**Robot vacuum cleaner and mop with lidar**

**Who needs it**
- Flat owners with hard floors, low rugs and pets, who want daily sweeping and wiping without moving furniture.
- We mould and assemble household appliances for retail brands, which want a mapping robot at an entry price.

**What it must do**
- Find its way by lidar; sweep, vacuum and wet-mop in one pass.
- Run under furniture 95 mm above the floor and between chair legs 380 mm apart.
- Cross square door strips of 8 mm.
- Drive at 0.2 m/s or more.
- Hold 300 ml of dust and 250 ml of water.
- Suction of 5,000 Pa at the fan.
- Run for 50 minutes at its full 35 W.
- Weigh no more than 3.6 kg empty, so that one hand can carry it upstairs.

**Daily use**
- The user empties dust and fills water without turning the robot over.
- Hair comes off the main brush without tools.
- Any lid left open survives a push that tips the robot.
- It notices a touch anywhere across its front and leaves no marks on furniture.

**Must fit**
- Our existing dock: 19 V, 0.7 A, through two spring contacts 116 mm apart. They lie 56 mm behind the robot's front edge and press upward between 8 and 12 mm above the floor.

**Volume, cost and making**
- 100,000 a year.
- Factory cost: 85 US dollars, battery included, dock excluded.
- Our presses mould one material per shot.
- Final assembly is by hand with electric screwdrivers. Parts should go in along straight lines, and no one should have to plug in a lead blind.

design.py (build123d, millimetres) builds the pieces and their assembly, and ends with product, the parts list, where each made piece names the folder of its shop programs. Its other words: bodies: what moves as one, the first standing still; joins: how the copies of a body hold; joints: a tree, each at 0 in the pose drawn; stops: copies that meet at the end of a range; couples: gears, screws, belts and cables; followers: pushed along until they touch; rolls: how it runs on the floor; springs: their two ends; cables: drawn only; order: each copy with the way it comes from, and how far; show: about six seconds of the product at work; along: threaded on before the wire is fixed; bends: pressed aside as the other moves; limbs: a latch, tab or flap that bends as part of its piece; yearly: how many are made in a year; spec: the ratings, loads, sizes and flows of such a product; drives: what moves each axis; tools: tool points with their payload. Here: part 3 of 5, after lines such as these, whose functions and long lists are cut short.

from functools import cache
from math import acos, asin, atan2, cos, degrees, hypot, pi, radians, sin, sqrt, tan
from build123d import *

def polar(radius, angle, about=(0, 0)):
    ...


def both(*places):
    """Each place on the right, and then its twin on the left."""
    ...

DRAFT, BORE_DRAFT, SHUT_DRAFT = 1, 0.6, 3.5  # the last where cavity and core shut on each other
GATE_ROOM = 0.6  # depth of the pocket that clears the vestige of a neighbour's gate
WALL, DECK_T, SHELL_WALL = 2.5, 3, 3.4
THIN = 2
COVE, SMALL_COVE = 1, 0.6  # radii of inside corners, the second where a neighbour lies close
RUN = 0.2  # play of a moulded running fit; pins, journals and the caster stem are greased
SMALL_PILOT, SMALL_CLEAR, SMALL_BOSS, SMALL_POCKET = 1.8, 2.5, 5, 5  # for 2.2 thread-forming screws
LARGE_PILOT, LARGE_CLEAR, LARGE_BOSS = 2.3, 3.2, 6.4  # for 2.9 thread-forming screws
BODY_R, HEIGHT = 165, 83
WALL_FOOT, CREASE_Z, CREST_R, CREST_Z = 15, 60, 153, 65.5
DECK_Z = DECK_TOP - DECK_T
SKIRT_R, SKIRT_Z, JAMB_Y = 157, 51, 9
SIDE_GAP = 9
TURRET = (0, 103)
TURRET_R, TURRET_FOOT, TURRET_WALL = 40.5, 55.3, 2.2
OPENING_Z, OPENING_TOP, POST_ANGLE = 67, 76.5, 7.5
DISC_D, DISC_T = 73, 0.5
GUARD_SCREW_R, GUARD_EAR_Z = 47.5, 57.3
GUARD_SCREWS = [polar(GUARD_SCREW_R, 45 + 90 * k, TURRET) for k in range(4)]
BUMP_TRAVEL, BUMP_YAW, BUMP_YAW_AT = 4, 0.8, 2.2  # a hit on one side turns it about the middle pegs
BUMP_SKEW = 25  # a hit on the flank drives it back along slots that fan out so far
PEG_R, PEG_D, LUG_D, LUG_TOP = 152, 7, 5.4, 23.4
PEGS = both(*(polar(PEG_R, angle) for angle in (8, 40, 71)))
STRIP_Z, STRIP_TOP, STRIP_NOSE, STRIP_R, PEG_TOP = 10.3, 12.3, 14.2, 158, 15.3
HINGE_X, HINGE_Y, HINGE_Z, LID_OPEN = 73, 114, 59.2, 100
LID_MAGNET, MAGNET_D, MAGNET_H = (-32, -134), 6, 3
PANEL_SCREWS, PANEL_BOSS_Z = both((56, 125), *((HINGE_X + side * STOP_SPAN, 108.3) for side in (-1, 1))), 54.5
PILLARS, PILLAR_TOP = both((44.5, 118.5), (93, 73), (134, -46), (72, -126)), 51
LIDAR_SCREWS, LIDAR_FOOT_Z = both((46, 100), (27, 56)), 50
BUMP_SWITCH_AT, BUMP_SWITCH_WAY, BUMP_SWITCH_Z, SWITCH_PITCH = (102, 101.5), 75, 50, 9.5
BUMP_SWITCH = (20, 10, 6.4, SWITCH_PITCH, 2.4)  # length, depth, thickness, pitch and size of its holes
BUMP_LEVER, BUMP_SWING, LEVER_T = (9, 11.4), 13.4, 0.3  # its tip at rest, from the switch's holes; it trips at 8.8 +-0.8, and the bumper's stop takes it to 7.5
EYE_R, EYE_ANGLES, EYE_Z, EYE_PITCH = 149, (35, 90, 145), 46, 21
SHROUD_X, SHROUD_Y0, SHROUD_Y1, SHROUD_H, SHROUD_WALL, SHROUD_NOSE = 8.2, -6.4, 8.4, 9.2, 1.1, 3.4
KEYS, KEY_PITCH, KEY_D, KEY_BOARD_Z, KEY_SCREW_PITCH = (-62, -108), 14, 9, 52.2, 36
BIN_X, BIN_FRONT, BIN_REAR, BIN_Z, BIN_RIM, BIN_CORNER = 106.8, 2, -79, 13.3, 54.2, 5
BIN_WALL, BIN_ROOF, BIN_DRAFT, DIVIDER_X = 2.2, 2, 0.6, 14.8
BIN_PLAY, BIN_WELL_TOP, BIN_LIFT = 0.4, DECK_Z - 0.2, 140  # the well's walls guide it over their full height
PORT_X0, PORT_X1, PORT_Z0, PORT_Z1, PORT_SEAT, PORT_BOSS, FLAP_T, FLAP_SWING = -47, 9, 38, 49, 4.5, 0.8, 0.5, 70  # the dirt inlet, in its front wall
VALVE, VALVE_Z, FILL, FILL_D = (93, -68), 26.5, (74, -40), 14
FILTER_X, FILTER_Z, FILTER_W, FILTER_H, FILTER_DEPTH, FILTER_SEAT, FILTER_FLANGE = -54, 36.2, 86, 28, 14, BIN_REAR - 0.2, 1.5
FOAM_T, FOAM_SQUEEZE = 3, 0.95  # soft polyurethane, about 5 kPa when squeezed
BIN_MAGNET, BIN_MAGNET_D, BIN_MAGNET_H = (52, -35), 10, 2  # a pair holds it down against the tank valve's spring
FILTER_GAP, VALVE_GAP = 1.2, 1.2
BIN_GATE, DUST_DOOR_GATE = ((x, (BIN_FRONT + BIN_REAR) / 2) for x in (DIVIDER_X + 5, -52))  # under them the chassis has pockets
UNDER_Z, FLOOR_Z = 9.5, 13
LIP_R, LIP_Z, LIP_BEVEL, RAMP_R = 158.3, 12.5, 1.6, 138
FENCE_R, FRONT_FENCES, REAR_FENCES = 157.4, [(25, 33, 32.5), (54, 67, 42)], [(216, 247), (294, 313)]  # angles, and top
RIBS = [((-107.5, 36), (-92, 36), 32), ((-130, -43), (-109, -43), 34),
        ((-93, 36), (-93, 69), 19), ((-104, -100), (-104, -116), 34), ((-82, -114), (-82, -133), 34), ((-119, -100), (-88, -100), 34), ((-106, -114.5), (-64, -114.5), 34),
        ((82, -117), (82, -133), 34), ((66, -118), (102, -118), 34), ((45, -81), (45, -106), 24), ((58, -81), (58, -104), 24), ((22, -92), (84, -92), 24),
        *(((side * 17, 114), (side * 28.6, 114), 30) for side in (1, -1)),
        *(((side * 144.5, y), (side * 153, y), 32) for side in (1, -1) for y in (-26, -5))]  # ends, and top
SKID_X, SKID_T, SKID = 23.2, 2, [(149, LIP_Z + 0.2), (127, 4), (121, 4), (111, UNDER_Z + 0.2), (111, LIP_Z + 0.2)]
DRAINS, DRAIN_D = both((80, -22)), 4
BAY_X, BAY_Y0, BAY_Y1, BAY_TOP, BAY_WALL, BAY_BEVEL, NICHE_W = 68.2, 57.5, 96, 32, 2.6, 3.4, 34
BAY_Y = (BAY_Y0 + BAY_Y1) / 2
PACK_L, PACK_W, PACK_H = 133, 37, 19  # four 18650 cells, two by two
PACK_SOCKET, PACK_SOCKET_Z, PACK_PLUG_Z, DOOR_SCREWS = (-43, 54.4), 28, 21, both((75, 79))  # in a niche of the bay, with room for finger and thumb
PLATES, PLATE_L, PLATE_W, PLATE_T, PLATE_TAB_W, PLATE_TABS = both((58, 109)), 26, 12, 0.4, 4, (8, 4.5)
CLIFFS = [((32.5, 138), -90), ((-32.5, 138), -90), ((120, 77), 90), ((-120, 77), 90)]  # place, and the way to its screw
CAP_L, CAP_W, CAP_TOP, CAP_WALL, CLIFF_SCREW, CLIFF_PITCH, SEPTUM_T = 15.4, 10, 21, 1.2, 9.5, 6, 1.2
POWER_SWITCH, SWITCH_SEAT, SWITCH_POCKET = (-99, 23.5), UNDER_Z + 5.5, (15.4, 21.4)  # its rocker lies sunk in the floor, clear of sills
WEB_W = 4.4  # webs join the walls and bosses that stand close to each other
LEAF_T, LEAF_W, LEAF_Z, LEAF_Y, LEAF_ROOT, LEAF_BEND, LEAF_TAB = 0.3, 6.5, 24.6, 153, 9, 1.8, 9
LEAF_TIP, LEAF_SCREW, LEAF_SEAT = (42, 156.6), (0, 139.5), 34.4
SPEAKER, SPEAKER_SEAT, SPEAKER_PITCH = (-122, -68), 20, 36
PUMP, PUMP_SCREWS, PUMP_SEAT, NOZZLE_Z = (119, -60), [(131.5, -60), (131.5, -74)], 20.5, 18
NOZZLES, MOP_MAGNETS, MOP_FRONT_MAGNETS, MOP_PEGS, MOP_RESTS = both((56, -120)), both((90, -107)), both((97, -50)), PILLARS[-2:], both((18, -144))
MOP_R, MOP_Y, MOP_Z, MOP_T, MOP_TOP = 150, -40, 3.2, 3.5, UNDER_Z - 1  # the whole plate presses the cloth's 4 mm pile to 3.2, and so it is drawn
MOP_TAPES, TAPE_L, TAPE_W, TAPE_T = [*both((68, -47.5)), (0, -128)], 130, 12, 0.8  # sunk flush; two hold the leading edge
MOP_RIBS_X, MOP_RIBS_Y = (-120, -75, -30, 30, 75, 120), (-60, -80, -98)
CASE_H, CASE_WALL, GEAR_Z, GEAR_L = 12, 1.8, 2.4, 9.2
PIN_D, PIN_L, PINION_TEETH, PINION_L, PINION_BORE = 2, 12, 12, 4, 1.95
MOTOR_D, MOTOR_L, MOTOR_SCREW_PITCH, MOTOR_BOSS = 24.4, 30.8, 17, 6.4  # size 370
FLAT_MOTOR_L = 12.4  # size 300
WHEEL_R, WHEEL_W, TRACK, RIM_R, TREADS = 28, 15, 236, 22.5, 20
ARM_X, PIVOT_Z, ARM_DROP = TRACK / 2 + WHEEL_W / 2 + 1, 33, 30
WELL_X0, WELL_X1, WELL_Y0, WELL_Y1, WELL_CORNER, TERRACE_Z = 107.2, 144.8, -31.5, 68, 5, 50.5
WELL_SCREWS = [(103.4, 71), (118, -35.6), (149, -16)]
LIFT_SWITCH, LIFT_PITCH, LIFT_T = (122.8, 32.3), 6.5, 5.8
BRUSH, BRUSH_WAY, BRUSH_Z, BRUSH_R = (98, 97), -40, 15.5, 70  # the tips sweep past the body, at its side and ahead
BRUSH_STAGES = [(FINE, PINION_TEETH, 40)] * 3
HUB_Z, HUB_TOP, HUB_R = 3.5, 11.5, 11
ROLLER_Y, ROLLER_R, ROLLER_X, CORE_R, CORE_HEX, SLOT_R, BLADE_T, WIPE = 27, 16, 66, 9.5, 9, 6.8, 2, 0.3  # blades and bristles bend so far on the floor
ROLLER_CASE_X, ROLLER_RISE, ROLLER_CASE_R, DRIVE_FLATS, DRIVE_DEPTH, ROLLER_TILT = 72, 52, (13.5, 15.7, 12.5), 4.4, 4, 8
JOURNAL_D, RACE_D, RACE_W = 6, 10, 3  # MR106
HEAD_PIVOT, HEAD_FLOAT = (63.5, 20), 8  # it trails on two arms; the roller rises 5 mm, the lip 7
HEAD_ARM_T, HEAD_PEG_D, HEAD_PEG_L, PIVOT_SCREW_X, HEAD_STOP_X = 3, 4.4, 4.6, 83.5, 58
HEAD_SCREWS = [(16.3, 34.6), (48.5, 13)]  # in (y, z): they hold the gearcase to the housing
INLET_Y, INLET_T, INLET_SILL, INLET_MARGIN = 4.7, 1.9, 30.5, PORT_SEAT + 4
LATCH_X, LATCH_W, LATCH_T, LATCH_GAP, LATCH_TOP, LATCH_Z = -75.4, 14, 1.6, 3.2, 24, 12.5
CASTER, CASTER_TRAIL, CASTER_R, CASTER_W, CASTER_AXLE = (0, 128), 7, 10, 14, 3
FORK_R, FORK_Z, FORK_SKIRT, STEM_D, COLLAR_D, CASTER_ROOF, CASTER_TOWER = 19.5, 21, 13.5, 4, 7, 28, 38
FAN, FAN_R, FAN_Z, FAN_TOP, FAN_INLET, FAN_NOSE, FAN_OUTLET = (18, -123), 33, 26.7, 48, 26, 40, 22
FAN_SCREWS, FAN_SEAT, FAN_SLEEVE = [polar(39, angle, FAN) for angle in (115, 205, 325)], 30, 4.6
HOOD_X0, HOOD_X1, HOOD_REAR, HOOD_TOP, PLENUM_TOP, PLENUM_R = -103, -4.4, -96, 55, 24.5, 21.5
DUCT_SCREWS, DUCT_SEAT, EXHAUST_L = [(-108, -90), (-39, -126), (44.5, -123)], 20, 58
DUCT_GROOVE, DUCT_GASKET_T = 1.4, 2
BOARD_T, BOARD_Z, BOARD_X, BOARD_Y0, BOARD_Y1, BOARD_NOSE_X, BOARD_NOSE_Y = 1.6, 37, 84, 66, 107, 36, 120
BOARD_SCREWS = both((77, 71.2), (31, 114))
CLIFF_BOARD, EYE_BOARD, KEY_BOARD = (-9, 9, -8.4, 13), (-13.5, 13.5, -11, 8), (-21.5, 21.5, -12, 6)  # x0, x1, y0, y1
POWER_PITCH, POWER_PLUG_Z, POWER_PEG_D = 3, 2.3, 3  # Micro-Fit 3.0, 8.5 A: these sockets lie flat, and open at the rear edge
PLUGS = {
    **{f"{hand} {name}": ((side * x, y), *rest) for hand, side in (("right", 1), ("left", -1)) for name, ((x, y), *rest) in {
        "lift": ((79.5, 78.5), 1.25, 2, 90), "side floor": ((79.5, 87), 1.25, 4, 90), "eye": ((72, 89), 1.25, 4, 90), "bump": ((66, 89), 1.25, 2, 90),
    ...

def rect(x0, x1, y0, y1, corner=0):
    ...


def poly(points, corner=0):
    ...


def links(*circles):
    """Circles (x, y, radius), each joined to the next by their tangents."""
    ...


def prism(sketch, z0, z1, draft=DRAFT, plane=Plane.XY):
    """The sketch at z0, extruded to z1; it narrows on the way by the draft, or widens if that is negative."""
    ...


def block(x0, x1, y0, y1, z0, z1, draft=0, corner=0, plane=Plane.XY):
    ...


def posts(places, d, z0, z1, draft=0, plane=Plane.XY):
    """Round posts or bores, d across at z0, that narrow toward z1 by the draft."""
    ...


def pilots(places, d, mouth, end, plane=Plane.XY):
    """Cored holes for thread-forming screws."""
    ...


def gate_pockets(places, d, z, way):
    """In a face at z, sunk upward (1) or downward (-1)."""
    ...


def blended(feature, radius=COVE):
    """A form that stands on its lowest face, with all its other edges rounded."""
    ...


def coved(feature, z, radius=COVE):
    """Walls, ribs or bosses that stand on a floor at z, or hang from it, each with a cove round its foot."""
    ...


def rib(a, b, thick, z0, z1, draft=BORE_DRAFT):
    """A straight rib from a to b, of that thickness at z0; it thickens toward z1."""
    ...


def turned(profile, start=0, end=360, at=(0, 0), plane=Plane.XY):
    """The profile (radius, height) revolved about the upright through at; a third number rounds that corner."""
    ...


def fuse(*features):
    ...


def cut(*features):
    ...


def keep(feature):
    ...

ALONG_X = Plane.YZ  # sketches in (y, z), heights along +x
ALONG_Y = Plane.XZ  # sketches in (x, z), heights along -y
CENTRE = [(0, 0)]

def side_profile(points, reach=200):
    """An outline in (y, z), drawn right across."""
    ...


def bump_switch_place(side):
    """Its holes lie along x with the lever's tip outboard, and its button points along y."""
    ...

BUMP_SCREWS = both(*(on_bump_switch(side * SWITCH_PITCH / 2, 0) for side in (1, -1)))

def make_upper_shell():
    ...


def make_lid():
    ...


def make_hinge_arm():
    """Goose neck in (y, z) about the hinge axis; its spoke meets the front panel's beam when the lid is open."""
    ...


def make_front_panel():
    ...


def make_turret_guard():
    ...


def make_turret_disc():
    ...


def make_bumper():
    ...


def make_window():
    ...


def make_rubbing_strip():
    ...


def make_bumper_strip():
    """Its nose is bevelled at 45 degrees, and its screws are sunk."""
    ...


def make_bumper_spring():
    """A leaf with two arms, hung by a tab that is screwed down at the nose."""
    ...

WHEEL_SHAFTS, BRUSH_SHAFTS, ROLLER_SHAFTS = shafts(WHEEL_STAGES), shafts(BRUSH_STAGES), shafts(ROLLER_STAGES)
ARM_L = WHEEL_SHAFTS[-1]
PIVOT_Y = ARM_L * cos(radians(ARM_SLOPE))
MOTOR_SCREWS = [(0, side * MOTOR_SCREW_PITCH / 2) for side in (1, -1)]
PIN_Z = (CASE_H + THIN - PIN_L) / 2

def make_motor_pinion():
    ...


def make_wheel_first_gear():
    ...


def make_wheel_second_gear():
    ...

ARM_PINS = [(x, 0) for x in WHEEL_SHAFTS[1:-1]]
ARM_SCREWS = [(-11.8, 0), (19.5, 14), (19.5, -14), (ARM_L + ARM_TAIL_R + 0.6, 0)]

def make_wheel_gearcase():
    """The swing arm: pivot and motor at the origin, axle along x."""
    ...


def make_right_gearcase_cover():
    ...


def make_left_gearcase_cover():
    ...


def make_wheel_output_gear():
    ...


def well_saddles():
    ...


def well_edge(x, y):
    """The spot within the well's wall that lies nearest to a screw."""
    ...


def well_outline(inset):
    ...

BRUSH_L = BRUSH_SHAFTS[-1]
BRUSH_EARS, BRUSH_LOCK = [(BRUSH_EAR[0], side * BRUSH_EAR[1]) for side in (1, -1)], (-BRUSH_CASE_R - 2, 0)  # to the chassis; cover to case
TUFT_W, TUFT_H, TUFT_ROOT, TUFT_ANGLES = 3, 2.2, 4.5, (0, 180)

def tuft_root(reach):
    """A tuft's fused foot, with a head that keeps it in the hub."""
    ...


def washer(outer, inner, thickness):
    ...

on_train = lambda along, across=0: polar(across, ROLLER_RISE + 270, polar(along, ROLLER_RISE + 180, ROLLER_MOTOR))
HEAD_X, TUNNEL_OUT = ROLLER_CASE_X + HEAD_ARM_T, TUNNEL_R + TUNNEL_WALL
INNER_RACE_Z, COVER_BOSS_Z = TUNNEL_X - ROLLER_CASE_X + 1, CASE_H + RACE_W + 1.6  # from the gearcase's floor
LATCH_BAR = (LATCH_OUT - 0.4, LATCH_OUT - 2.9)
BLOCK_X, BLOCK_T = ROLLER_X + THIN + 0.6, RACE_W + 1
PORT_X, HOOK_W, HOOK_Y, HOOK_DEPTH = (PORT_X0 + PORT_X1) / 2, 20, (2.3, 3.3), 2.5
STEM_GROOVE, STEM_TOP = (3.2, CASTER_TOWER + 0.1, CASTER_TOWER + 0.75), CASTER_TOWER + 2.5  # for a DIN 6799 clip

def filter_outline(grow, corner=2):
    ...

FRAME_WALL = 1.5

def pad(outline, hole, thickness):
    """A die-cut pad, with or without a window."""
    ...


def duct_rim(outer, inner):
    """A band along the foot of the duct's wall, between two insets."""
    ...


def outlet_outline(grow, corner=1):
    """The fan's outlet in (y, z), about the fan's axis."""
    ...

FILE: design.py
@cache
def make_exhaust_duct():
    """A cross at its end keeps the muffler in."""
    y, z = FAN_R - FAN_OUTLET / 2, (FAN_Z + FAN_TOP) / 2
    with BuildPart() as duct:
        fuse(prism(outlet_outline(1.7, 2.7), 0, EXHAUST_L, BORE_DRAFT))
        cut(prism(outlet_outline(0.1), 0, EXHAUST_L, BORE_DRAFT))
        fuse(*(block(y - a, y + a, z - b, z + b, EXHAUST_L - THIN, EXHAUST_L) for a, b in ((11, 0.7), (0.7, 10.8))))
    return duct.part


MUFFLER_T = 10


@cache
def make_muffler():
    """Open-pored, 20 cells an inch."""
    return pad(outlet_outline(0), None, MUFFLER_T)


# ---------------------------------------------------------------- Chassis and what closes it


def brush_place(side):
    """The side brush gearcase, from its motor toward its brush."""
    x, y = polar(-BRUSH_L, BRUSH_WAY, BRUSH)
    return Pos(side * x, y, BRUSH_Z) * Rot(0, 0, 90 + side * (BRUSH_WAY - 90))


BRUSH_SCREWS = both(*(polar(y, BRUSH_WAY + 90, polar(x - BRUSH_L, BRUSH_WAY, BRUSH)) for x, y in BRUSH_EARS))
BRUSH_RESTS = both(*(polar(x - BRUSH_L, BRUSH_WAY, BRUSH) for x in (0, BRUSH_L - 9.5)))
PIVOT_SCREWS = both((PIVOT_SCREW_X, HEAD_PIVOT[0]))
CLIFF_SCREWS = [polar(CLIFF_SCREW, way, place) for place, way in CLIFFS]
SPEAKER_SCREWS = [(SPEAKER[0], SPEAKER[1] + side * SPEAKER_PITCH / 2) for side in (1, -1)]
CAP_SEAT, CAP_FOOT = CAP_TOP - CAP_WALL, UNDER_Z + 1


def around(place, length, width, corner=0):
    return rect(place[0] - length / 2, place[0] + length / 2, place[1] - width / 2, place[1] + width / 2, corner)


def bay_parts(grow, corner=0):
    """Outlines of the battery's bay and of the plug's niche."""
    x, y = PACK_SOCKET
    return rect(-BAY_X - grow, BAY_X + grow, BAY_Y0 - grow, BAY_Y1 + grow, corner), rect(x - NICHE_W / 2 - grow, x + NICHE_W / 2 + grow, y - 3.4 - grow, BAY_Y, corner)


def bay_outline(grow):
    bay, niche = bay_parts(grow, COVE)
    return bay + niche


def bay_form(grow, foot):
    """Its rear top edge is bevelled, to clear the roller's motor."""
    (bay, niche), top = bay_parts(grow), BAY_TOP + grow
    y = BAY_Y0 + BAY_BEVEL - 0.42 * grow
    bevelled = prism(bay, foot, top)[0] & side_profile([(y - top, 0), (200, 0), (200, top), (y, top)])
    room, alcove = blended([bevelled.solid(), *prism(niche, foot, top)], COVE + grow)
    return room.fuse(alcove).solids()


def peg_slot(x, y):
    """Its ends stop the bumper. The front slots fan out from the peg's place of rest; those at the flanks only hold the bumper up."""
    reach, back, side = PEG_D / 2 + 0.05, BUMP_TRAVEL - 0.05, BUMP_TRAVEL * sin(radians(BUMP_SKEW))
    if y < PEGS[2][1] / 2:
        return rect(x - reach - side, x + reach + side, y - reach - back - 0.5, y + reach, 3.4)
    with BuildSketch() as slot:
        add(poly([(x, y), *(polar(back, -90 + skew, (x, y)) for skew in (-BUMP_SKEW, 0, BUMP_SKEW))]))
        offset(amount=reach)
    return slot.sketch


def head_opening():
    """The gap in the floor through which the cleaning head floats."""
    rear, front, half = ROLLER_Y - TUNNEL_OUT - 2, ROLLER_Y + TUNNEL_OUT + 1.4, LATCH_W / 2
    with BuildSketch() as opening:
        add(rect(-HEAD_X - 0.9, HEAD_X + 0.9, rear, front))
        add(rect(ROLLER_CASE_X - 10.5, HEAD_X + 2.8, ROLLER_Y, HEAD_SCREWS[1][0] + 4.2))
        add(rect(0, ROLLER_CASE_X + COVER_BOSS_Z + 0.8, ROLLER_Y - 14, front))
        add(rect(LATCH_BAR[1] - 0.9, 0, ROLLER_Y - half - 3.6, ROLLER_Y + half + 3.6))
        add(rect(LATCH_BAR[1] - 3.8, 0, ROLLER_Y - half, ROLLER_Y + half))  # a fingertip's way to the latch
    return opening.sketch

def hose_hole():
    """Under the well's rear wall and through the floor, so that it drains the valve too."""
    return block(VALVE[0] - 3.2, VALVE[0] + 3.2, BIN_REAR - BIN_PLAY - 3.6, BIN_REAR + 0.9, UNDER_Z, NOZZLE_Z + 3, SHUT_DRAFT)


def door_ear(x, y, grow):
    return links((x, y, 4 + grow), (x - 9 * x / abs(x), y, 4 + grow))


def standing(*features):
    """Walls, ribs and tall bosses are coved into the chassis floor."""
    return coved([solid for feature in features for solid in feature], FLOOR_Z)


@cache
def make_chassis():
    foot, tongue = FLOOR_Z - 0.5, BODY_R - SHELL_WALL - 0.2
    fence = lambda start, end, top: (turned([(FENCE_R - 3.1, foot + 0.5), (FENCE_R + 0.3, foot + 0.5), (FENCE_R - 0.1, top), (FENCE_R - 2.7, top)], start, end)[0]
                                     & prism(poly([(0, 0), polar(300, start + 0.05), polar(300, end - 0.05)]), foot, HEIGHT)[0]).solids()
    side_x, front_y, rear_y = BIN_X + BIN_PLAY, BIN_FRONT + BIN_PLAY + 0.1, BIN_REAR - BIN_PLAY - 0.1
    wall = lambda x0, x1, y0, y1, top=BIN_WELL_TOP: block(x0, x1, y0, y1, top, foot, -BORE_DRAFT)
    right_well = [standing(prism(well_outline(0), PIVOT_Z, FLOOR_Z, -BORE_DRAFT), wall(side_x, side_x + THIN, rear_y - 2.2, WELL_Y0 - 0.7),
                           *(rib(place, well_edge(*place), 3.4, PIVOT_Z, foot) for place in WELL_SCREWS),
                           wall(HEAD_X + 0.6, PIVOT_SCREW_X + 3.2, HEAD_PIVOT[0] - 3.8, HEAD_PIVOT[0] + 3.8, HEAD_PIVOT[1])),
                  wall(WELL_X0, WELL_X0 + WALL, WELL_Y0 - 2, WELL_Y0 + 4, PIVOT_Z), wall(BIN_X - 1, WELL_X0 + 1, front_y + 0.3, front_y + 1.5, PIVOT_Z), *(fence(*span) for span in FRONT_FENCES),
                  (side_profile(SKID) & block(SKID_X - SKID_T / 2, SKID_X + SKID_T / 2, 100, 160, LIP_Z + 0.5, 0, DRAFT)[0]).solids()]
    towers = [(both(*WELL_SCREWS), LARGE_BOSS, LARGE_PILOT, PIVOT_Z), (BOARD_SCREWS, 6, SMALL_PILOT, BOARD_Z), (FAN_SCREWS, LARGE_BOSS, LARGE_PILOT, FAN_SEAT),
              (BRUSH_SCREWS, SMALL_BOSS, SMALL_PILOT, BRUSH_Z + CASE_H - THIN), (PIVOT_SCREWS, SMALL_BOSS, SMALL_PILOT, HEAD_PIVOT[1]), (DUCT_SCREWS, SMALL_BOSS, SMALL_PILOT, DUCT_SEAT),
              (CLIFF_SCREWS, SMALL_BOSS, SMALL_PILOT, CAP_TOP), (PUMP_SCREWS, SMALL_BOSS, SMALL_PILOT, PUMP_SEAT), (SPEAKER_SCREWS, SMALL_BOSS, SMALL_PILOT, SPEAKER_SEAT)]
    twin = lambda solids: [*solids, *(solid.mirror(Plane.YZ) for solid in solids)]
    with BuildPart() as chassis:
        # The pan: its front lip lies over the bumper's strip, its rear edge shows under the shell
        fuse(turned([(0, UNDER_Z), (LIP_R, UNDER_Z), (BODY_R - 0.3, LIP_Z), (BODY_R - 0.3, WALL_FOOT), (LIP_R, WALL_FOOT), (SKIRT_R - 2.5, FLOOR_Z), (0, FLOOR_Z)], 180, 360))
        cut(block(-200, 200, -SIDE_GAP / 2, 1, 0, HEIGHT))
        with BuildPart():
            fuse(turned([(0, UNDER_Z), (RAMP_R, UNDER_Z), (RAMP_R + 4, LIP_Z, WALL), (LIP_R - LIP_BEVEL, LIP_Z), (LIP_R, LIP_Z + LIP_BEVEL), (LIP_R, WALL_FOOT), (RAMP_R + 3, WALL_FOOT), (RAMP_R - 0.7, FLOOR_Z), (0, FLOOR_Z)]))
            cut(block(-200, 200, -200, -SIDE_GAP / 2 - 2, 0, HEIGHT))
        fuse(*(turned([(tongue - 1.7, WALL_FOOT - 0.5), (tongue, WALL_FOOT - 0.5), (tongue - 0.1, WALL_FOOT + 2), (tongue - 1.6, WALL_FOOT + 2)], start, start + 24)
               for start in range(186, 340, 36)))  # tongues that place the shell
        # Wheel wells, container well, battery bay, caster well, sensor pockets
        fuse(*(twin(walls) for walls in right_well), wall(-side_x - 1, HOOD_X0 - 0.9, rear_y - 2.1, rear_y),
             standing(wall(0.1 - BIN_X, BIN_X - 0.1, front_y, front_y + 1.8), wall(FILTER_X + FILTER_W / 2 + 8.6, side_x + 1, rear_y - 2.1, rear_y), bay_form(BAY_WALL, foot),
                      posts([CASTER], 2 * FORK_R + 8, FLOOR_Z, CASTER_ROOF + WALL, DRAFT)),
             *(prism(door_ear(x, y, THIN), foot, UNDER_Z + THIN + WALL, 0) for x, y in DOOR_SCREWS), coved(posts([CASTER], 8.6, CASTER_ROOF, CASTER_TOWER, DRAFT), CASTER_ROOF + WALL),
             block(-LEAF_ROOT + 1, LEAF_ROOT - 1, LEAF_Y - 3.2, LEAF_Y - LEAF_T / 2 - 0.1, LEAF_Z + LEAF_W, FLOOR_Z, -BORE_DRAFT), posts([LEAF_SCREW], SMALL_BOSS + 1, CASTER_ROOF + 1, LEAF_SEAT, DRAFT),
             *(prism(around(place, CAP_L + 3, CAP_W + 3, 2.5), CAP_SEAT, FLOOR_Z, -DRAFT) for place, _ in CLIFFS))
        # Roof of the power switch's pocket; webs from the sensor pockets to their bosses and to the caster well, and from the head's saddles to the board's towers
        (cliff_x, cliff_y), _ = CLIFFS[0]
        fuse(prism(around(POWER_SWITCH, *(size + 2 * THIN for size in SWITCH_POCKET), COVE), SWITCH_SEAT + THIN, foot, -DRAFT),
             *(rib(place, screw, WEB_W, CAP_SEAT, FLOOR_Z) for (place, _), screw in zip(CLIFFS, CLIFF_SCREWS)),
             twin(rib(CASTER, (cliff_x - CAP_L / 2, cliff_y - CAP_W / 3), WEB_W, CAP_SEAT, FLOOR_Z)),
             twin(wall(HEAD_X + 0.6, HEAD_X + 0.6 + WEB_W, HEAD_PIVOT[0], BOARD_SCREWS[0][1], HEAD_PIVOT[1])))
        # Ribs that carry the container and stiffen the floor
        fuse(*(block(x - 0.75, x + 0.75, BIN_REAR + 0.5, BIN_FRONT - 0.5, foot, BIN_Z) for x in (-90, -45, 0, 35, 70)), posts(BRUSH_RESTS, 4, BRUSH_Z, foot),
             standing(*(rib(a, b, 1.8, top, foot) for a, b, top in RIBS), *(fence(start, end, PILLAR_TOP) for start, end in REAR_FENCES)))
        # Pillars and bosses
        fuse(standing(posts(PILLARS, 9.4, PILLAR_TOP, foot, -BORE_DRAFT)), posts(DOOR_SCREWS, SMALL_BOSS, FLOOR_Z + 8.5, foot, -DRAFT),
             posts(MOP_MAGNETS, MAGNET_D + 3.4, foot, FLOOR_Z + 1.8), posts([VALVE], 13, foot, FLOOR_Z + 2.5), posts(NOZZLES, 8, foot, FLOOR_Z + 2),
             *(posts(places, boss, top, FLOOR_Z, -DRAFT) for places, boss, _, top in towers if top <= CAP_TOP),
             *(standing(posts(places, boss, top, FLOOR_Z, -DRAFT)) for places, boss, _, top in towers if top > CAP_TOP))
        cut(twin(prism(well_outline(THIN), PIVOT_Z, UNDER_Z - 1, -BORE_DRAFT)), twin(well_saddles()),
            bay_form(0, UNDER_Z), *(prism(door_ear(x, y, 0.2), UNDER_Z, UNDER_Z + THIN, 0) for x, y in DOOR_SCREWS),
            prism(around(PACK_SOCKET, 10.1, 5.9), BAY_TOP, BAY_TOP + 3, 0), prism(around(PACK_SOCKET, 11.6, 5.9), BAY_TOP - COVE, BAY_TOP, 0),
            blended(posts([CASTER], 2 * FORK_R + 4, UNDER_Z, CASTER_ROOF, DRAFT)), posts([CASTER], STEM_D + RUN, CASTER_ROOF, CASTER_TOWER, -BORE_DRAFT),
            posts([LEAF_SCREW], SMALL_PILOT, CASTER_ROOF, LEAF_SEAT, -BORE_DRAFT),
            *(prism(around(place, CAP_L + 0.2, CAP_W + 0.2, 1.1), CAP_SEAT, UNDER_Z, -BORE_DRAFT) for place, _ in CLIFFS),
            posts(PILLARS, 6.2, PILLAR_TOP - THIN, UNDER_Z, -BORE_DRAFT), posts(PILLARS, LARGE_CLEAR, PILLAR_TOP - THIN, PILLAR_TOP),
            pilots(DOOR_SCREWS, SMALL_PILOT, UNDER_Z, FLOOR_Z + 7),
            *(pilots(places, pilot, top, max(top - 9, UNDER_Z + 1.5)) for places, _, pilot, top in towers),
            *(posts(places, boss - 3.4, top - 10.5, UNDER_Z, -DRAFT) for places, boss, _, top in towers if top > 28))
        # Saddles of the head's pegs, cored from below; notch and sill of the inlet frame
        cut(*(posts([HEAD_PIVOT], HEAD_PEG_D + RUN, side * HEAD_X, side * (HEAD_X + HEAD_PEG_L + 0.4), plane=ALONG_X) for side in (1, -1)),
            twin(block(HEAD_X + 2.1, PIVOT_SCREW_X - 2.2, HEAD_PIVOT[0] - 2.2, HEAD_PIVOT[0] + 2.2, UNDER_Z, HEAD_PIVOT[1] - 4.2, DRAFT, 0.6)),
            block(PORT_X0 - PORT_SEAT - 1.2, PORT_X1 + PORT_SEAT + 1.2, 0, INLET_Y + 2, INLET_SILL, HEIGHT, -DRAFT),
            block(PORT_X - HOOK_W / 2 - 0.2, PORT_X + HOOK_W / 2 + 0.2, 0, HOOK_Y[1] + 0.15, INLET_SILL - HOOK_DEPTH - 0.2, INLET_SILL))
        # Openings in the floor
        cut(prism(head_opening(), UNDER_Z, FLOOR_Z, 0), hose_hole(), posts(DRAINS, DRAIN_D, UNDER_Z, FLOOR_Z, -BORE_DRAFT), gate_pockets([BIN_GATE, DUST_DOOR_GATE], 8, FLOOR_Z, -1),
            posts(both(BRUSH), 13.6, UNDER_Z, WALL_FOOT), prism(around(POWER_SWITCH, 12.8, 19.1), SWITCH_SEAT, SWITCH_SEAT + THIN, 0),
            prism(around(POWER_SWITCH, *SWITCH_POCKET), SWITCH_SEAT, UNDER_Z, -DRAFT), prism(duct_rim(0, 4.4), FLOOR_Z - DUCT_GROOVE, FLOOR_Z, 0),
            posts([BIN_MAGNET], BIN_MAGNET_D + 0.1, FLOOR_Z - BIN_MAGNET_H, FLOOR_Z), posts(MOP_FRONT_MAGNETS, BIN_MAGNET_D + 0.1, UNDER_Z, UNDER_Z + BIN_MAGNET_H),
            posts(MOP_MAGNETS, MAGNET_D + 0.1, UNDER_Z, UNDER_Z + MAGNET_H), posts([VALVE], 10, FLOOR_Z, FLOOR_Z + 3), posts(NOZZLES, 4, UNDER_Z, FLOOR_Z + 3),
            *(prism(around((x + side * (PLATE_L - PLATE_T) / 2, y), 1.2, PLATE_TAB_W + 0.2), UNDER_Z, FLOOR_Z, 0) for x, y in PLATES for side in (1, -1)),
            *(prism(peg_slot(x, y), UNDER_Z, WALL_FOOT, 0) for x, y in PEGS))
    return chassis.part


@cache
def make_battery_door():
    with BuildPart() as door:
        fuse(prism(bay_outline(-0.3), UNDER_Z, UNDER_Z + THIN, 0), *(prism(door_ear(x, y, 0), UNDER_Z, UNDER_Z + THIN, 0) for x, y in DOOR_SCREWS))
        fuse(*(block(x - 0.7, x + 0.7, BAY_Y0 + 3, BAY_Y1 - 3, UNDER_Z + THIN, BAY_TOP - PACK_H) for x in (-63, -21, 21, 63)))
        cut(posts(DOOR_SCREWS, SMALL_CLEAR, UNDER_Z, UNDER_Z + THIN))
    return door.part


@cache
def make_battery_pad():
    return pad(rect(-10, 10, -6, 6), None, THIN)


PLATE_BEND = 0.4


@cache
def make_charging_plate():
    """Its longer tab takes the lead."""
    end = (PLATE_L - PLATE_T) / 2
    with BuildPart() as plate:
        with BuildSketch(Plane.XZ):
            with BuildLine():
                FilletPolyline((-end, PLATE_TABS[0]), (-end, PLATE_T / 2), (end, PLATE_T / 2), (end, PLATE_TABS[1]), radius=PLATE_BEND + PLATE_T / 2)
            trace(line_width=PLATE_T)
        extrude(amount=PLATE_TAB_W / 2, both=True)
        fuse(prism(around((0, 0), PLATE_L - 3, PLATE_W, 1), 0, PLATE_T, 0))
    return plate.part


def cap_room(inset):
    return around((0, 0), CAP_L - 2 * (CAP_WALL + inset), CAP_W - 2 * (CAP_WALL + inset), 0.5)


@cache
def make_sensor_cap():
    """A clear cup, whose window is parted by a slot for the baffle; the board clamps its flange."""
    with BuildPart() as cap:
        fuse(prism(around((0, 0), CAP_L + 2 * CAP_WALL, CAP_W + 2 * CAP_WALL, 2), CAP_SEAT, CAP_TOP, 0), prism(around((0, 0), CAP_L, CAP_W, 1), CAP_SEAT, CAP_FOOT))
        cut(prism(cap_room(0), CAP_TOP, CAP_FOOT + CAP_WALL), prism(around((0, 0), SEPTUM_T + 0.1, CAP_W - 3), CAP_FOOT, CAP_FOOT + CAP_WALL, 0))
        cut(prism(around((0, 0), CAP_L - 2 * (CAP_WALL - GATE_ROOM), 3, 0.5), CAP_TOP, CAP_TOP - 1))  # clears the baffle's gate, either way round
    return cap.part


@cache
def make_sensor_baffle():
    """Black: a chamber each for emitter and receiver, and a blade between them that goes right through the cap's window."""
    with BuildPart() as baffle:
        fuse(prism(cap_room(0.05), CAP_TOP, CAP_FOOT + CAP_WALL), prism(around((0, 0), SEPTUM_T, CAP_W - 3.1), CAP_FOOT, CAP_FOOT + CAP_WALL, 0))
        cut(*(prism(around((x, 0), 4.6, 5.2, 0.3), CAP_TOP, CAP_FOOT + CAP_WALL) for x in (CLIFF_PITCH / 2, -CLIFF_PITCH / 2)))
    return baffle.part


def shroud_form():
    front = block(-20, 20, -20, SHROUD_Y1, 0, SHROUD_H, SHUT_DRAFT)[0]
    return (block(-SHROUD_X, SHROUD_X, SHROUD_Y0, SHROUD_Y1 + 1, 0, SHROUD_H, DRAFT, 0.6)[0] & front).solids()


@cache
def make_infrared_shroud():
    """Black: a chamber each for diode and receiver. The nose between their openings stops every ray that the window could mirror from one to the other."""
    inner, deep = SHROUD_X - SHROUD_WALL, SHROUD_H - SHROUD_WALL
    with BuildPart() as shroud:
        fuse(shroud_form(), prism(links(*((x, y, 2.8) for x, y in EYE_HOLES)), 0, SHROUD_WALL, 0))
        for side in (1, -1):
            cut(block(side * 0.6, side * inner, SHROUD_Y0 + SHROUD_WALL, SHROUD_Y1 - SHROUD_WALL - 0.1, 0, deep, DRAFT), block(side * SHROUD_NOSE, side * inner, 0, SHROUD_Y1 + 1, 0, deep, DRAFT))
        fillet(shroud.edges().filter_by(Edge.is_interior).filter_by(lambda e: e.length > 2), SHROUD_WALL / 2)
        cut(posts(EYE_HOLES, SMALL_CLEAR, 0, SHROUD_WALL))
    return shroud.part


def mop_outline(inset, front):
    with BuildSketch() as outline:
        Circle(MOP_R - inset)
        add(rect(-200, 200, front, 200), mode=Mode.SUBTRACT)
        fillet(outline.vertices().group_by(Axis.Y)[-1], 6 - inset)
    return outline.sketch


@cache
def make_mop_plate():
    """A ramp leads edges under it. Magnets hold it at front and rear, and its tail bears on the chassis."""
    floor, rise, span = MOP_Z + MOP_T, MOP_TOP - MOP_Z, lambda across: sqrt((MOP_R - 1.2) ** 2 - across ** 2)
    with BuildPart() as plate:
        fuse(prism(mop_outline(0, MOP_Y + rise - 0.5), MOP_TOP, MOP_Z))
        keep([side_profile([(-200, MOP_Z), (MOP_Y, MOP_Z), (MOP_Y + rise, MOP_TOP), (-200, MOP_TOP)])])
        cut(prism(mop_outline(THIN, MOP_Y), floor, UNDER_Z, -DRAFT))
        fuse(*(rib((x, MOP_Y + 1), (x, -span(abs(x) + 0.8)), 1.5, MOP_TOP, floor, 0) for x in MOP_RIBS_X), *(rib((-span(y - 0.8), y), (span(y - 0.8), y), 1.5, MOP_TOP, floor, 0) for y in MOP_RIBS_Y))
        fuse(posts(MOP_MAGNETS, MAGNET_D + 3.4, floor, UNDER_Z, DRAFT), posts(MOP_FRONT_MAGNETS, BIN_MAGNET_D + 3.4, floor, UNDER_Z, DRAFT), posts(MOP_PEGS, 6.5, floor, UNDER_Z + 3, DRAFT),
             posts(MOP_RESTS, 4, floor, UNDER_Z, DRAFT), *(prism(around(place, 22, 10, 4), floor, MOP_TOP, 0) for place in NOZZLES))
        cut(posts(MOP_MAGNETS, MAGNET_D + 0.1, UNDER_Z - MAGNET_H, UNDER_Z, -BORE_DRAFT), posts(MOP_FRONT_MAGNETS, BIN_MAGNET_D + 0.1, UNDER_Z - BIN_MAGNET_H, UNDER_Z),
            posts(MOP_PEGS, 3.2, UNDER_Z + 3, floor, DRAFT), *(prism(around(place, TAPE_L + 0.6, TAPE_W + 0.6), MOP_Z, MOP_Z + TAPE_T, 0) for place in MOP_TAPES),
            *(prism(around(place, 19, 7, 2.5), floor, UNDER_Z, 0) for place in NOZZLES), posts([(x + step, y) for x, y in NOZZLES for step in (-6, 0, 6)], 2, MOP_Z, floor))
    return plate.part


@cache
def make_mop_cloth():
    return pad(mop_outline(-1, MOP_Y), None, MOP_Z)


# ---------------------------------------------------------------- Boards

MAIN_OUTLINE = [(-BOARD_X, BOARD_Y0), (BOARD_X, BOARD_Y0), (BOARD_X, BOARD_Y1), (BOARD_NOSE_X, BOARD_Y1), (BOARD_NOSE_X, BOARD_NOSE_Y),
                (-BOARD_NOSE_X, BOARD_NOSE_Y), (-BOARD_NOSE_X, BOARD_Y1), (-BOARD_X, BOARD_Y1)]
BOARD_CORNER, BOARD_HOLE = 1.5, 2.7
corners = lambda x0, x1, y0, y1: [(x0, y0), (x1, y0), (x1, y1), (x0, y1)]
CLIFF_HOLES, EYE_HOLES, KEY_BOARD_HOLES = [(0, CLIFF_SCREW)], both((EYE_PITCH / 2, 0)), both((KEY_SCREW_PITCH / 2, 0))


def bare_board(outline, holes, pegs=()):
    with BuildPart() as board:
        extrude(poly(outline, BOARD_CORNER), amount=BOARD_T)
        cut(posts(holes, BOARD_HOLE, 0, BOARD_T), posts(pegs, POWER_PEG_D, 0, BOARD_T))
    return board.part


@cache
def make_main_board():
    return bare_board(MAIN_OUTLINE, BOARD_SCREWS, [(x, y - 0.35) for (x, y), pitch, _, _ in PLUGS.values() if pitch == POWER_PITCH])


@cache
def make_floor_sensor_board():
    return bare_board(corners(*CLIFF_BOARD), CLIFF_HOLES)


@cache
def make_infrared_board():
    return bare_board(corners(*EYE_BOARD), EYE_HOLES)


@cache
def make_key_board():
    return bare_board(corners(*KEY_BOARD), KEY_BOARD_HOLES)


# ---------------------------------------------------------------- Bought parts


@cache
def make_screw(d, length, head, height, pointed=True):
    """Pan head with a cross recess."""
    tip = [(0.1 * d, -length), (d / 2, -length + 0.8 * d)] if pointed else [(0.38 * d, -length), (d / 2, -length + 0.12 * d)]
    with BuildPart() as screw:
        fuse(turned([(0, -length), *tip, (d / 2, 0), (head / 2, 0), (head / 2, 0.55 * height), (0.32 * head, height), (0, height)]))
        cut(*(block(-a, a, -b, b, 0.45 * height, height) for a, b in ((0.26 * head, 0.06 * head), (0.06 * head, 0.26 * head))))
    return screw.part


@cache
def make_pin(d, length):
    with BuildPart() as pin:
        fuse(posts(CENTRE, d, 0, length))
        chamfer(pin.edges().filter_by(GeomType.CIRCLE), 0.2)
    return pin.part


@cache
def make_ring(outer, inner, width):
    return washer(outer, inner, width)


@cache
def make_clip():
    with BuildPart() as clip:
        add(washer(7, STEM_GROOVE[0], 0.6))
        cut(block(0, 4, -1.3, 1.3, 0, 1))
    return clip.part


ENCODER_Z = -MOTOR_L - 1.5
MOTOR_TABS, FLAT_MOTOR_TABS = [(9, 0), (-9, 0)], [(-9, 3), (-9, -3)]


@cache
def make_motor(length, screw_d, encoder=False):
    """Can of a brushed motor, its face at z = 0, with two terminals or a Hall board on its tail."""
    tabs = FLAT_MOTOR_TABS if length == FLAT_MOTOR_L else MOTOR_TABS
    with BuildPart() as can:
        fuse(posts(CENTRE, MOTOR_D, 0, -length))
        chamfer(can.edges().filter_by(GeomType.CIRCLE), 0.5)
        fuse(posts(CENTRE, MOTOR_BOSS, 0, 1.6), *(block(x - 0.3, x + 0.3, y - 1, y + 1, -length, -length - 2) for x, y in tabs))
        if encoder:
            fuse(posts(CENTRE, MOTOR_D - 1, ENCODER_Z, ENCODER_Z - 1), block(-10.5, -7.5, -4, 4, ENCODER_Z - 1, ENCODER_Z - 4))
        cut(posts(CENTRE, PIN_D + 0.1, 2, -length - 6), posts(MOTOR_SCREWS, screw_d, 0, -3.5))
    return can.part


@cache
def make_motor_shaft(length, encoder=False):
    with BuildPart() as shaft:
        fuse(posts(CENTRE, PIN_D, THIN + 0.2 + PINION_L, ENCODER_Z - 4 if encoder else -length))
        if encoder:
            fuse(posts(CENTRE, 13, ENCODER_Z - 1.6, ENCODER_Z - 4))  # magnet disc
    return shaft.part


@cache
def make_fan_housing():
    with BuildPart() as volute:
        fuse(posts(CENTRE, 2 * FAN_R, FAN_Z, FAN_TOP), prism(outlet_outline(0), 0, FAN_NOSE, 0, ALONG_X), posts(CENTRE, 42, FAN_TOP, FAN_TOP + 5, 5),
             block(11, 17, -5, 5, FAN_TOP + 5, FAN_TOP + 7.5))
        ears = [(x - FAN[0], y - FAN[1]) for x, y in FAN_SCREWS]
        fuse(*(prism(links((x, y, 5), (0.8 * x, 0.8 * y, 6)), FAN_SEAT + 1.5, FAN_SEAT + 3.5, 0) for x, y in ears))
        cut(posts(CENTRE, 2 * FAN_R - 3.6, FAN_Z + 1.8, FAN_TOP - 1.8), prism(outlet_outline(-1.8), 0, FAN_NOSE, 0, ALONG_X),
            posts(CENTRE, FAN_INLET, FAN_Z, FAN_Z + 2), posts(ears, 5.4, FAN_SEAT, FAN_SEAT + 5), posts(CENTRE, 3.1, FAN_TOP - 2, FAN_TOP + 4))
    return volute.part


@cache
def make_impeller():
    top = FAN_TOP - 2.2
    with BuildPart() as impeller:
        fuse(posts(CENTRE, 54, top, top - 1.5), posts(CENTRE, 18, top, top - 8, 15), posts(CENTRE, 3, top, FAN_TOP + 3.8),
             turned([(FAN_INLET / 2, FAN_Z + 2.4), (27, FAN_Z + 7), (27, FAN_Z + 8.2), (FAN_INLET / 2, FAN_Z + 3.6)]))
        fuse(*(prism(links((*polar(14.5, 40 * k), 0.5), (*polar(26, 40 * k + 35), 0.5)), FAN_Z + 3.5, top - 1, 0) for k in range(9)))
    return impeller.part


@cache
def make_grommet():
    with BuildPart() as grommet:
        fuse(turned([(2, 0), (3.8, 0), (3.8, 1.5), (2.7, 1.5), (2.7, 3.5), (3.8, 3.5), (3.8, 5), (2, 5)]))
    return grommet.part


LIDAR_SPAN, LIDAR_PULLEY_R, LIDAR_SHEAVE_R, BELT_D, BELT_Z, LIDAR_BEARING_Z = 50, 30, 5, 1.5, 52.7, 51
LIDAR_DRIVE = (0, -LIDAR_SPAN)
LIDAR_FLOOR = LIDAR_FOOT_Z - THIN
LIDAR_SOCKET = (-36, -16, 51.5)


@cache
def make_lidar_base():
    feet = [(x - TURRET[0], y - TURRET[1]) for x, y in LIDAR_SCREWS]
    outline = lambda inset: links((0, 0, 35.5 - inset), (*LIDAR_DRIVE, 14.5 - inset))
    with BuildPart() as base:
        fuse(prism(outline(0), LIDAR_FLOOR, TURRET_FOOT - 0.5, 0), *(prism(links((x, y, 3.5), (0.5 * x, 0.8 * y, 5)), LIDAR_FLOOR, LIDAR_FOOT_Z, 0) for x, y in feet))
        x, y, z = LIDAR_SOCKET
        fuse(block(x, x + 7, y - 3.4, y + 3.4, z - 1.7, z + 1.7))
        cut(prism(outline(1.5), LIDAR_FOOT_Z, TURRET_FOOT, 0))
        fuse(posts(CENTRE, 28, LIDAR_FOOT_Z, LIDAR_BEARING_Z), posts(CENTRE, 25.04, LIDAR_BEARING_Z, LIDAR_BEARING_Z + 7))
        cut(posts(feet, SMALL_CLEAR, LIDAR_FLOOR, LIDAR_FOOT_Z), posts(CENTRE, 20, LIDAR_FOOT_Z, HEIGHT), posts([LIDAR_DRIVE], MOTOR_BOSS + 0.1, LIDAR_FLOOR, LIDAR_FOOT_Z),
            posts([(x, y - LIDAR_SPAN) for x, y in MOTOR_SCREWS], 2.3, LIDAR_FLOOR, LIDAR_FOOT_Z))
    return base.part


@cache
def make_lidar_head():
    """The spinning drum, with its belt groove and the eyes of laser and camera."""
    low, top, drum, seat = BELT_Z - 2, HEIGHT - 3.4, 35, 18.48
    with BuildPart() as head:
        fuse(turned([(seat, low), (LIDAR_PULLEY_R + 1, low), (LIDAR_PULLEY_R, low + 1), (LIDAR_PULLEY_R, low + 3), (LIDAR_PULLEY_R + 1, low + 4), (LIDAR_PULLEY_R + 1, TURRET_FOOT + 0.3),
                     (drum, TURRET_FOOT + 0.3), (drum, top - 1.5), (drum - 1.5, top), (0, top), (0, LIDAR_BEARING_Z + 9), (17, LIDAR_BEARING_Z + 9), (17, LIDAR_BEARING_Z + 7), (seat, LIDAR_BEARING_Z + 7)]))
        cut(*(posts([(x, (OPENING_Z + OPENING_TOP) / 2)], d, -25, -40, plane=ALONG_Y) for x, d in ((-12, 6), (12, 8))))
    return head.part


@cache
def make_lidar_pulley():
    with BuildPart() as pulley:
        fuse(turned([(0.98, BELT_Z - 1.8), (LIDAR_SHEAVE_R + 0.8, BELT_Z - 1.8), (LIDAR_SHEAVE_R, BELT_Z - 1),
                     (LIDAR_SHEAVE_R, BELT_Z + 1), (LIDAR_SHEAVE_R + 0.8, BELT_Z + 1.8), (0.98, BELT_Z + 1.8)]))
    return pulley.part


@cache
def make_lidar_belt():
    loop = lambda grow: links((0, 0, LIDAR_PULLEY_R + grow), (*LIDAR_DRIVE, LIDAR_SHEAVE_R + grow))
    return pad(loop(BELT_D), loop(0), BELT_D)


@cache
def make_battery():
    with BuildPart() as pack:
        fuse(block(-PACK_W / 2, PACK_W / 2, 0, PACK_H, -PACK_L / 2, PACK_L / 2, corner=PACK_H / 2 - 0.3, plane=ALONG_X))
    return pack.part


@cache
def make_battery_socket():
    """Snaps into the bay's roof."""
    roof = BAY_TOP + BAY_WALL
    with BuildPart() as socket:
        fuse(block(-4.95, 4.95, -2.85, 2.85, PACK_SOCKET_Z, roof + 2), block(-5.6, 5.6, -2.85, 2.85, BAY_TOP - 1, BAY_TOP),
             prism(poly([(-5.45, roof), (5.45, roof), (4.9, roof + 2), (-4.9, roof + 2)]), -1.5, 1.5, 0, ALONG_Y))
    return socket.part


@cache
def make_battery_plug():
    with BuildPart() as plug:
        fuse(block(-4.9, 4.9, -2.1, 2.1, PACK_PLUG_Z, PACK_SOCKET_Z), block(-5.4, 5.4, -2.1, 2.8, PACK_PLUG_Z, PACK_PLUG_Z + 1.2))
    return plug.part


@cache
def make_power_switch():
    with BuildPart() as switch:
        fuse(block(-10.5, 10.5, -7.5, 7.5, 0, 2), block(-9.5, 9.5, -6.35, 6.35, -11, 0), prism(poly([(-8.3, 2), (8.3, 2), (8.3, 5), (-8.3, 3)]), -5, 5, 0, ALONG_Y),
             *(block(x - 0.4, x + 0.4, -2.4, 2.4, -17, -11) for x in (3.5, -3.5)))
    return switch.part


@cache
def make_microswitch(length, depth, thick, pitch, hole):
    """Its holes lie along x, its button points along +y."""
    with BuildPart() as switch:
        fuse(block(-length / 2, length / 2, -0.28 * depth, 0.72 * depth, -thick / 2, thick / 2),
             *(block(x - 0.4, x + 0.4, -0.28 * depth - 2.5, 0, -0.6, 0.6) for x in (-0.4 * length, 0, 0.4 * length)))
        cut(posts(both((pitch / 2, 0)), hole, -thick, thick))
    return switch.part


def lever_root(length, depth):
    return -0.4 * length, 0.72 * depth + LEVER_T / 2


@cache
def make_switch_lever(length, depth, tip):
    """Hinged on its switch, whose button lifts it."""
    with BuildPart() as lever:
        fuse(prism(links((*lever_root(length, depth), LEVER_T / 2), (*tip, LEVER_T / 2)), -1.8, 1.8, 0))
    return lever.part


@cache
def make_speaker():
    with BuildPart() as speaker:
        fuse(block(-6, 6, -14, 14, -6, 22, corner=2), prism(links((0, -SPEAKER_PITCH / 2, 3), (0, SPEAKER_PITCH / 2, 3)), 0, THIN, 0))
        cut(posts([(0, 8)], 23, -6, -4.5, 20, ALONG_X), posts([(0, side * SPEAKER_PITCH / 2) for side in (1, -1)], SMALL_CLEAR, 0, THIN))
    return speaker.part


PUMP_PORTS = [(0, -3.5), (0, 4)]


@cache
def make_pump():
    """Motor along y, head and ports at the rear. At rest its rollers pinch the tube shut, so the tank cannot drain."""
    ears = [(x - PUMP[0], y - PUMP[1]) for x, y in PUMP_SCREWS]
    with BuildPart() as pump:
        fuse(posts([(0, 1)], 15.5, -19, 0, plane=ALONG_Y), block(-8, 8, -7, 9, 0, 19, corner=3, plane=ALONG_Y), posts(PUMP_PORTS, 3, 19, 24, plane=ALONG_Y),
             *(prism(links((x, y, 3), (4, y, 3)), 0, THIN, 0) for x, y in ears))
        cut(posts(ears, SMALL_CLEAR, 0, THIN), posts(PUMP_PORTS, 1.6, 19, 24, plane=ALONG_Y))
    return pump.part

@cache
def make_tank_valve():
    with BuildPart() as valve:
        fuse(turned([(1, -7.5), (1.9, -7.5), (2.5, -6.7), (2.5, -1 - VALVE_GAP), (6.8, -1 - VALVE_GAP), (6.8, 0), (5.9, 0), (5.9, -VALVE_GAP), (4.02, -VALVE_GAP),
                     (4.02, BIN_WALL + 0.1), (4.35, BIN_WALL + 0.1), (3.8, 6), (1.5, 6), (1.5, 9), (1, 9)]))
    return valve.part


@cache
def make_o_ring(bore, cord):
    with BuildPart() as ring:
        Torus((bore + cord) / 2, cord / 2)
    return ring.part


@cache
def make_valve_socket():
    """Its cone and the stem's chamfer catch the valve 2 mm off centre."""
    mouth = VALVE_Z - VALVE_GAP - 1.3
    with BuildPart() as socket:
        fuse(posts(CENTRE, 9.9, FLOOR_Z, mouth), posts([(0, NOZZLE_Z)], 3, 0, 10, plane=ALONG_Y))
        cut(posts(CENTRE, 5.1, FLOOR_Z + 3.5, VALVE_Z), posts(CENTRE, 8.1, mouth, mouth - 2.4, 35), posts([(0, NOZZLE_Z)], 1.6, 0, 10, plane=ALONG_Y))
    return socket.part


@cache
def make_nozzle(ports):
    """A barbed drip outlet: a tee, or an elbow at the end of the line."""
    reach = -8 if ports == 2 else 0
    with BuildPart() as nozzle:
        fuse(posts(CENTRE, 3.9, UNDER_Z, FLOOR_Z + 2), posts(CENTRE, 6, FLOOR_Z + 2, NOZZLE_Z + 2.5), posts([(0, NOZZLE_Z)], 3, reach, 8, plane=ALONG_X))
        cut(posts(CENTRE, 1, UNDER_Z, NOZZLE_Z), posts([(0, NOZZLE_Z)], 1.6, reach - 0.6, 8, plane=ALONG_X))
    return nozzle.part


@cache
def make_pleated_filter():
    """Its card rim is a push fit in the frame, so the foam behind it comes out too."""
    depth, half, folds = FILTER_DEPTH - FRAME_WALL - FOAM_T + 1, FILTER_W / 2 - FRAME_WALL - 0.15, 20
    ridge = [(-half + 2 * half * k / folds, 0.6 + (depth - 0.6) * (k % 2)) for k in range(folds + 1)]
    with BuildPart() as pleats:
        fuse(prism(poly(ridge + [(x, z - 0.6) for x, z in ridge[::-1]]), -FILTER_H / 2 + FRAME_WALL + 0.3, FILTER_H / 2 - FRAME_WALL - 0.3, 0, ALONG_Y))
        with BuildSketch():
            add(filter_outline(0, 1))
            add(filter_outline(-FRAME_WALL - 1, 0.5), mode=Mode.SUBTRACT)
        extrude(amount=depth)
        keep(prism(filter_outline(-FRAME_WALL + 0.02, 1), depth, 0, BORE_DRAFT))
    return pleats.part


@cache
def make_tuft():
    rows = [(TUFT_ROOT, TUFT_W, HUB_Z, HUB_Z + TUFT_H), (HUB_R + 1, TUFT_W, HUB_Z, HUB_Z + TUFT_H), (30, 5, 0.9, 2.4), (BRUSH_R - 0.3, 9, 0, 1)]
    with BuildPart() as tuft:
        loft([ALONG_X.offset(x) * rect(-wide / 2, wide / 2, low, high) for x, wide, low, high in rows], ruled=True)
        add(tuft_root(HUB_R))
    return tuft.part


@cache
def make_bristle_strip():
    with BuildPart() as strip:
        fuse(block(-ROLLER_X, ROLLER_X, SLOT_R, CORE_R, 0, BLADE_T), *(block(x - 2, x + 2, CORE_R, ROLLER_R + WIPE, 0.2, BLADE_T - 0.2) for x in range(-63, 64, 6)))
    return strip.part


@cache
def make_hook_tape():
    return pad(around((0, 0), TAPE_L, TAPE_W), None, TAPE_T)


# ---------------------------------------------------------------- Assembly

SIDES = (1, -1)
FLIP = Rot(180, 0, 0)
arms = [Plane((side * ARM_X, PIVOT_Y, PIVOT_Z), x_dir=(0, -PIVOT_Y, WHEEL_R - PIVOT_Z), z_dir=(side, 0, 0)).location for side in SIDES]
axles = [arm * Pos(ARM_L, 0, 0) for arm in arms]
brushes = [brush_place(side) for side in SIDES]
brush_motors = [case * Pos(0, 0, CASE_H + THIN) * FLIP for case in brushes]
brush_axles = [case * Pos(BRUSH_L, 0, 0) * Rot(0, 0, -side * 360 / BRUSH_STAGES[-1][2]) for case, side in zip(brushes, SIDES)]
brush_hubs = [axle * Pos(0, 0, -BRUSH_Z) * Rot(0, 0, 90 - 90 * side) for axle, side in zip(brush_axles, SIDES)]
roller_case = ALONG_X.offset(ROLLER_CASE_X).location
roller_shafts = [roller_case * Pos(*on_train(along)) * Rot(0, 0, ROLLER_RISE + 180) for along in ROLLER_SHAFTS]
roller = roller_shafts[-1] * Pos(0, 0, -ROLLER_CASE_X)
roller_rows = [roller * Rot(0, 0, 90 * k - 90) * Rot(0, 90, 0) * Pos(0, 0, -BLADE_T / 2) for k in range(4)]
lidar_motor = Pos(*TURRET) * Pos(*LIDAR_DRIVE, LIDAR_FLOOR)
bump_switches = [bump_switch_place(side) for side in SIDES]
lift_switches = [Pos(side * LIFT_SWITCH[0], LIFT_SWITCH[1], TERRACE_Z + LIFT_T / 2) * Rot(0, 90 - 90 * side, 0) for side in SIDES]
cliff_boards = [Pos(*place, CAP_TOP + BOARD_T) * Rot(0, 0, way - 90) * Rot(0, 180, 0) for place, way in CLIFFS]
eye_boards = [Pos(*polar(EYE_R, angle), EYE_Z) * Rot(0, 0, angle - 90) * Rot(0, 180, 0) for angle in EYE_ANGLES]
key_board = Pos(*KEYS, KEY_BOARD_Z - BOARD_T)
nozzles = [Pos(*place) * Rot(0, 0, angle) for place, angle in zip(NOZZLES, (50, -45))]
races = [roller_shafts[-1] * Pos(0, 0, z) for z in (INNER_RACE_Z, CASE_H, -ROLLER_CASE_X - BLOCK_X - RACE_W)]
flap = Pos(0, BIN_FRONT - BIN_WALL, BIN_RIM) * Rot(-BIN_DRAFT, 0, 0) * Pos(0, 0, -BIN_RIM) * ALONG_Y.location

if __name__ == "__main__":
    short_screw, small_screw, long_screw = (make_screw(2.2, length, 4.2, 1.8) for length in (6.5, 9.5, 13))
    large_screw, m3_screw, m2_screw = make_screw(2.9, 9.5, 5.5, 2.4), make_screw(3, 5, 5.6, 2.4, False), make_screw(2, 4, 4, 1.6, False)
    gear_pin, magnet, large_magnet = make_pin(PIN_D, PIN_L), make_pin(MAGNET_D, MAGNET_H), make_pin(BIN_MAGNET_D, BIN_MAGNET_H)
    assembly = Compound(children=[
        Pos() * make_chassis(),  # Chassis-1
        Pos() * make_upper_shell(),  # Upper shell-1
        *[Pos(x, y, PILLAR_TOP - THIN) * FLIP * large_screw for x, y in PILLARS],  # Shell screw
        Pos() * make_lid(),  # Lid-1
        *[Pos(side * HINGE_X, HINGE_Y, HINGE_Z) * ALONG_X.location * make_hinge_arm() for side in SIDES],  # Hinge arm
        *[Pos(*LID_MAGNET, z) * magnet for z in (DECK_Z + 0.2, DECK_Z - MAGNET_H)],  # Lid magnet
        Pos() * make_front_panel(),  # Front panel-1
        *[Pos(x, y, PANEL_BOSS_Z - THIN) * FLIP * small_screw for x, y in PANEL_SCREWS],  # Panel screw
        Pos(*TURRET) * make_turret_guard(),  # Turret guard-1
        Pos(*TURRET, HEIGHT - DISC_T) * make_turret_disc(),  # Turret disc-1
        *[Pos(x, y, GUARD_EAR_Z + THIN) * small_screw for x, y in GUARD_SCREWS],  # Turret screw
        Pos(*TURRET) * make_lidar_base(),  # Lidar base-1
        Pos(*TURRET) * make_lidar_head(),  # Lidar head-1
        Pos(*TURRET, LIDAR_BEARING_Z) * make_ring(28.8, 25, 7),  # Lidar inner ring-1
        Pos(*TURRET, LIDAR_BEARING_Z) * make_ring(37, 29.2, 7),  # Lidar outer ring-1
        lidar_motor * make_motor(FLAT_MOTOR_L, 2),  # Lidar motor-1
        lidar_motor * make_motor_shaft(FLAT_MOTOR_L),  # Lidar motor shaft-1
        Pos(*TURRET) * Pos(*LIDAR_DRIVE) * make_lidar_pulley(),  # Lidar pulley-1
        *[lidar_motor * Pos(x, y, THIN) * m2_screw for x, y in MOTOR_SCREWS],  # Lidar motor screw
        Pos(*TURRET, BELT_Z - BELT_D / 2) * make_lidar_belt(),  # Lidar belt-1
        *[Pos(x, y, LIDAR_FLOOR) * FLIP * small_screw for x, y in LIDAR_SCREWS],  # Lidar screw
        Pos() * make_bumper(),  # Bumper-1
        Pos() * make_window(),  # Window-1
        Pos() * make_rubbing_strip(),  # Rubbing strip-1
        Pos() * make_bumper_strip(),  # Bumper strip-1
        *[Pos(x, y, STRIP_TOP) * FLIP * small_screw for x, y in PEGS],  # Bumper screw
        Pos() * make_bumper_spring(),  # Bumper spring-1
        Pos(*LEAF_SCREW, LEAF_SEAT + LEAF_T) * short_screw,  # Leaf screw-1
        *[place * make_microswitch(*BUMP_SWITCH) for place in bump_switches],  # Bump switch
        *[place * make_switch_lever(*BUMP_SWITCH[:2], BUMP_LEVER) for place in bump_switches],  # Bump switch lever
        *[Pos(x, y, BUMP_SWITCH_Z - BUMP_SWITCH[2]) * FLIP * long_screw for x, y in BUMP_SCREWS],  # Switch screw
        *[arm * make_wheel_gearcase() for arm in arms],  # Wheel gearcase
        arms[0] * make_right_gearcase_cover(),  # Right gearcase cover-1
        arms[1] * make_left_gearcase_cover(),  # Left gearcase cover-1
        *[arm * Pos(x, y, CASE_H + THIN) * small_screw for arm in arms for x, y in ARM_SCREWS],  # Arm screw
        *[arm * make_motor(MOTOR_L, 3, True) for arm in arms],  # Wheel motor
        *[arm * make_motor_shaft(MOTOR_L, True) for arm in arms],  # Wheel motor shaft
        *[place * Pos(x, y, THIN) * m3_screw for place in (*arms, roller_shafts[0]) for x, y in MOTOR_SCREWS],  # Motor screw
        *[place * Pos(0, 0, THIN + 0.2) * make_motor_pinion() for place in (*arms, roller_shafts[0], *brush_motors)],  # Motor pinion
        *[arm * Pos(x, y, PIN_Z) * gear_pin for arm in arms for x, y in ARM_PINS],  # Wheel gear pin
        *[arm * Pos(*ARM_PINS[0], GEAR_Z) * make_wheel_first_gear() for arm in arms],  # Wheel first gear
        *[arm * Pos(*ARM_PINS[1], GEAR_Z + GEAR_L) * FLIP * make_wheel_second_gear() for arm in arms],  # Wheel second gear
        *[axle * make_wheel_output_gear() for axle in axles],  # Wheel output gear
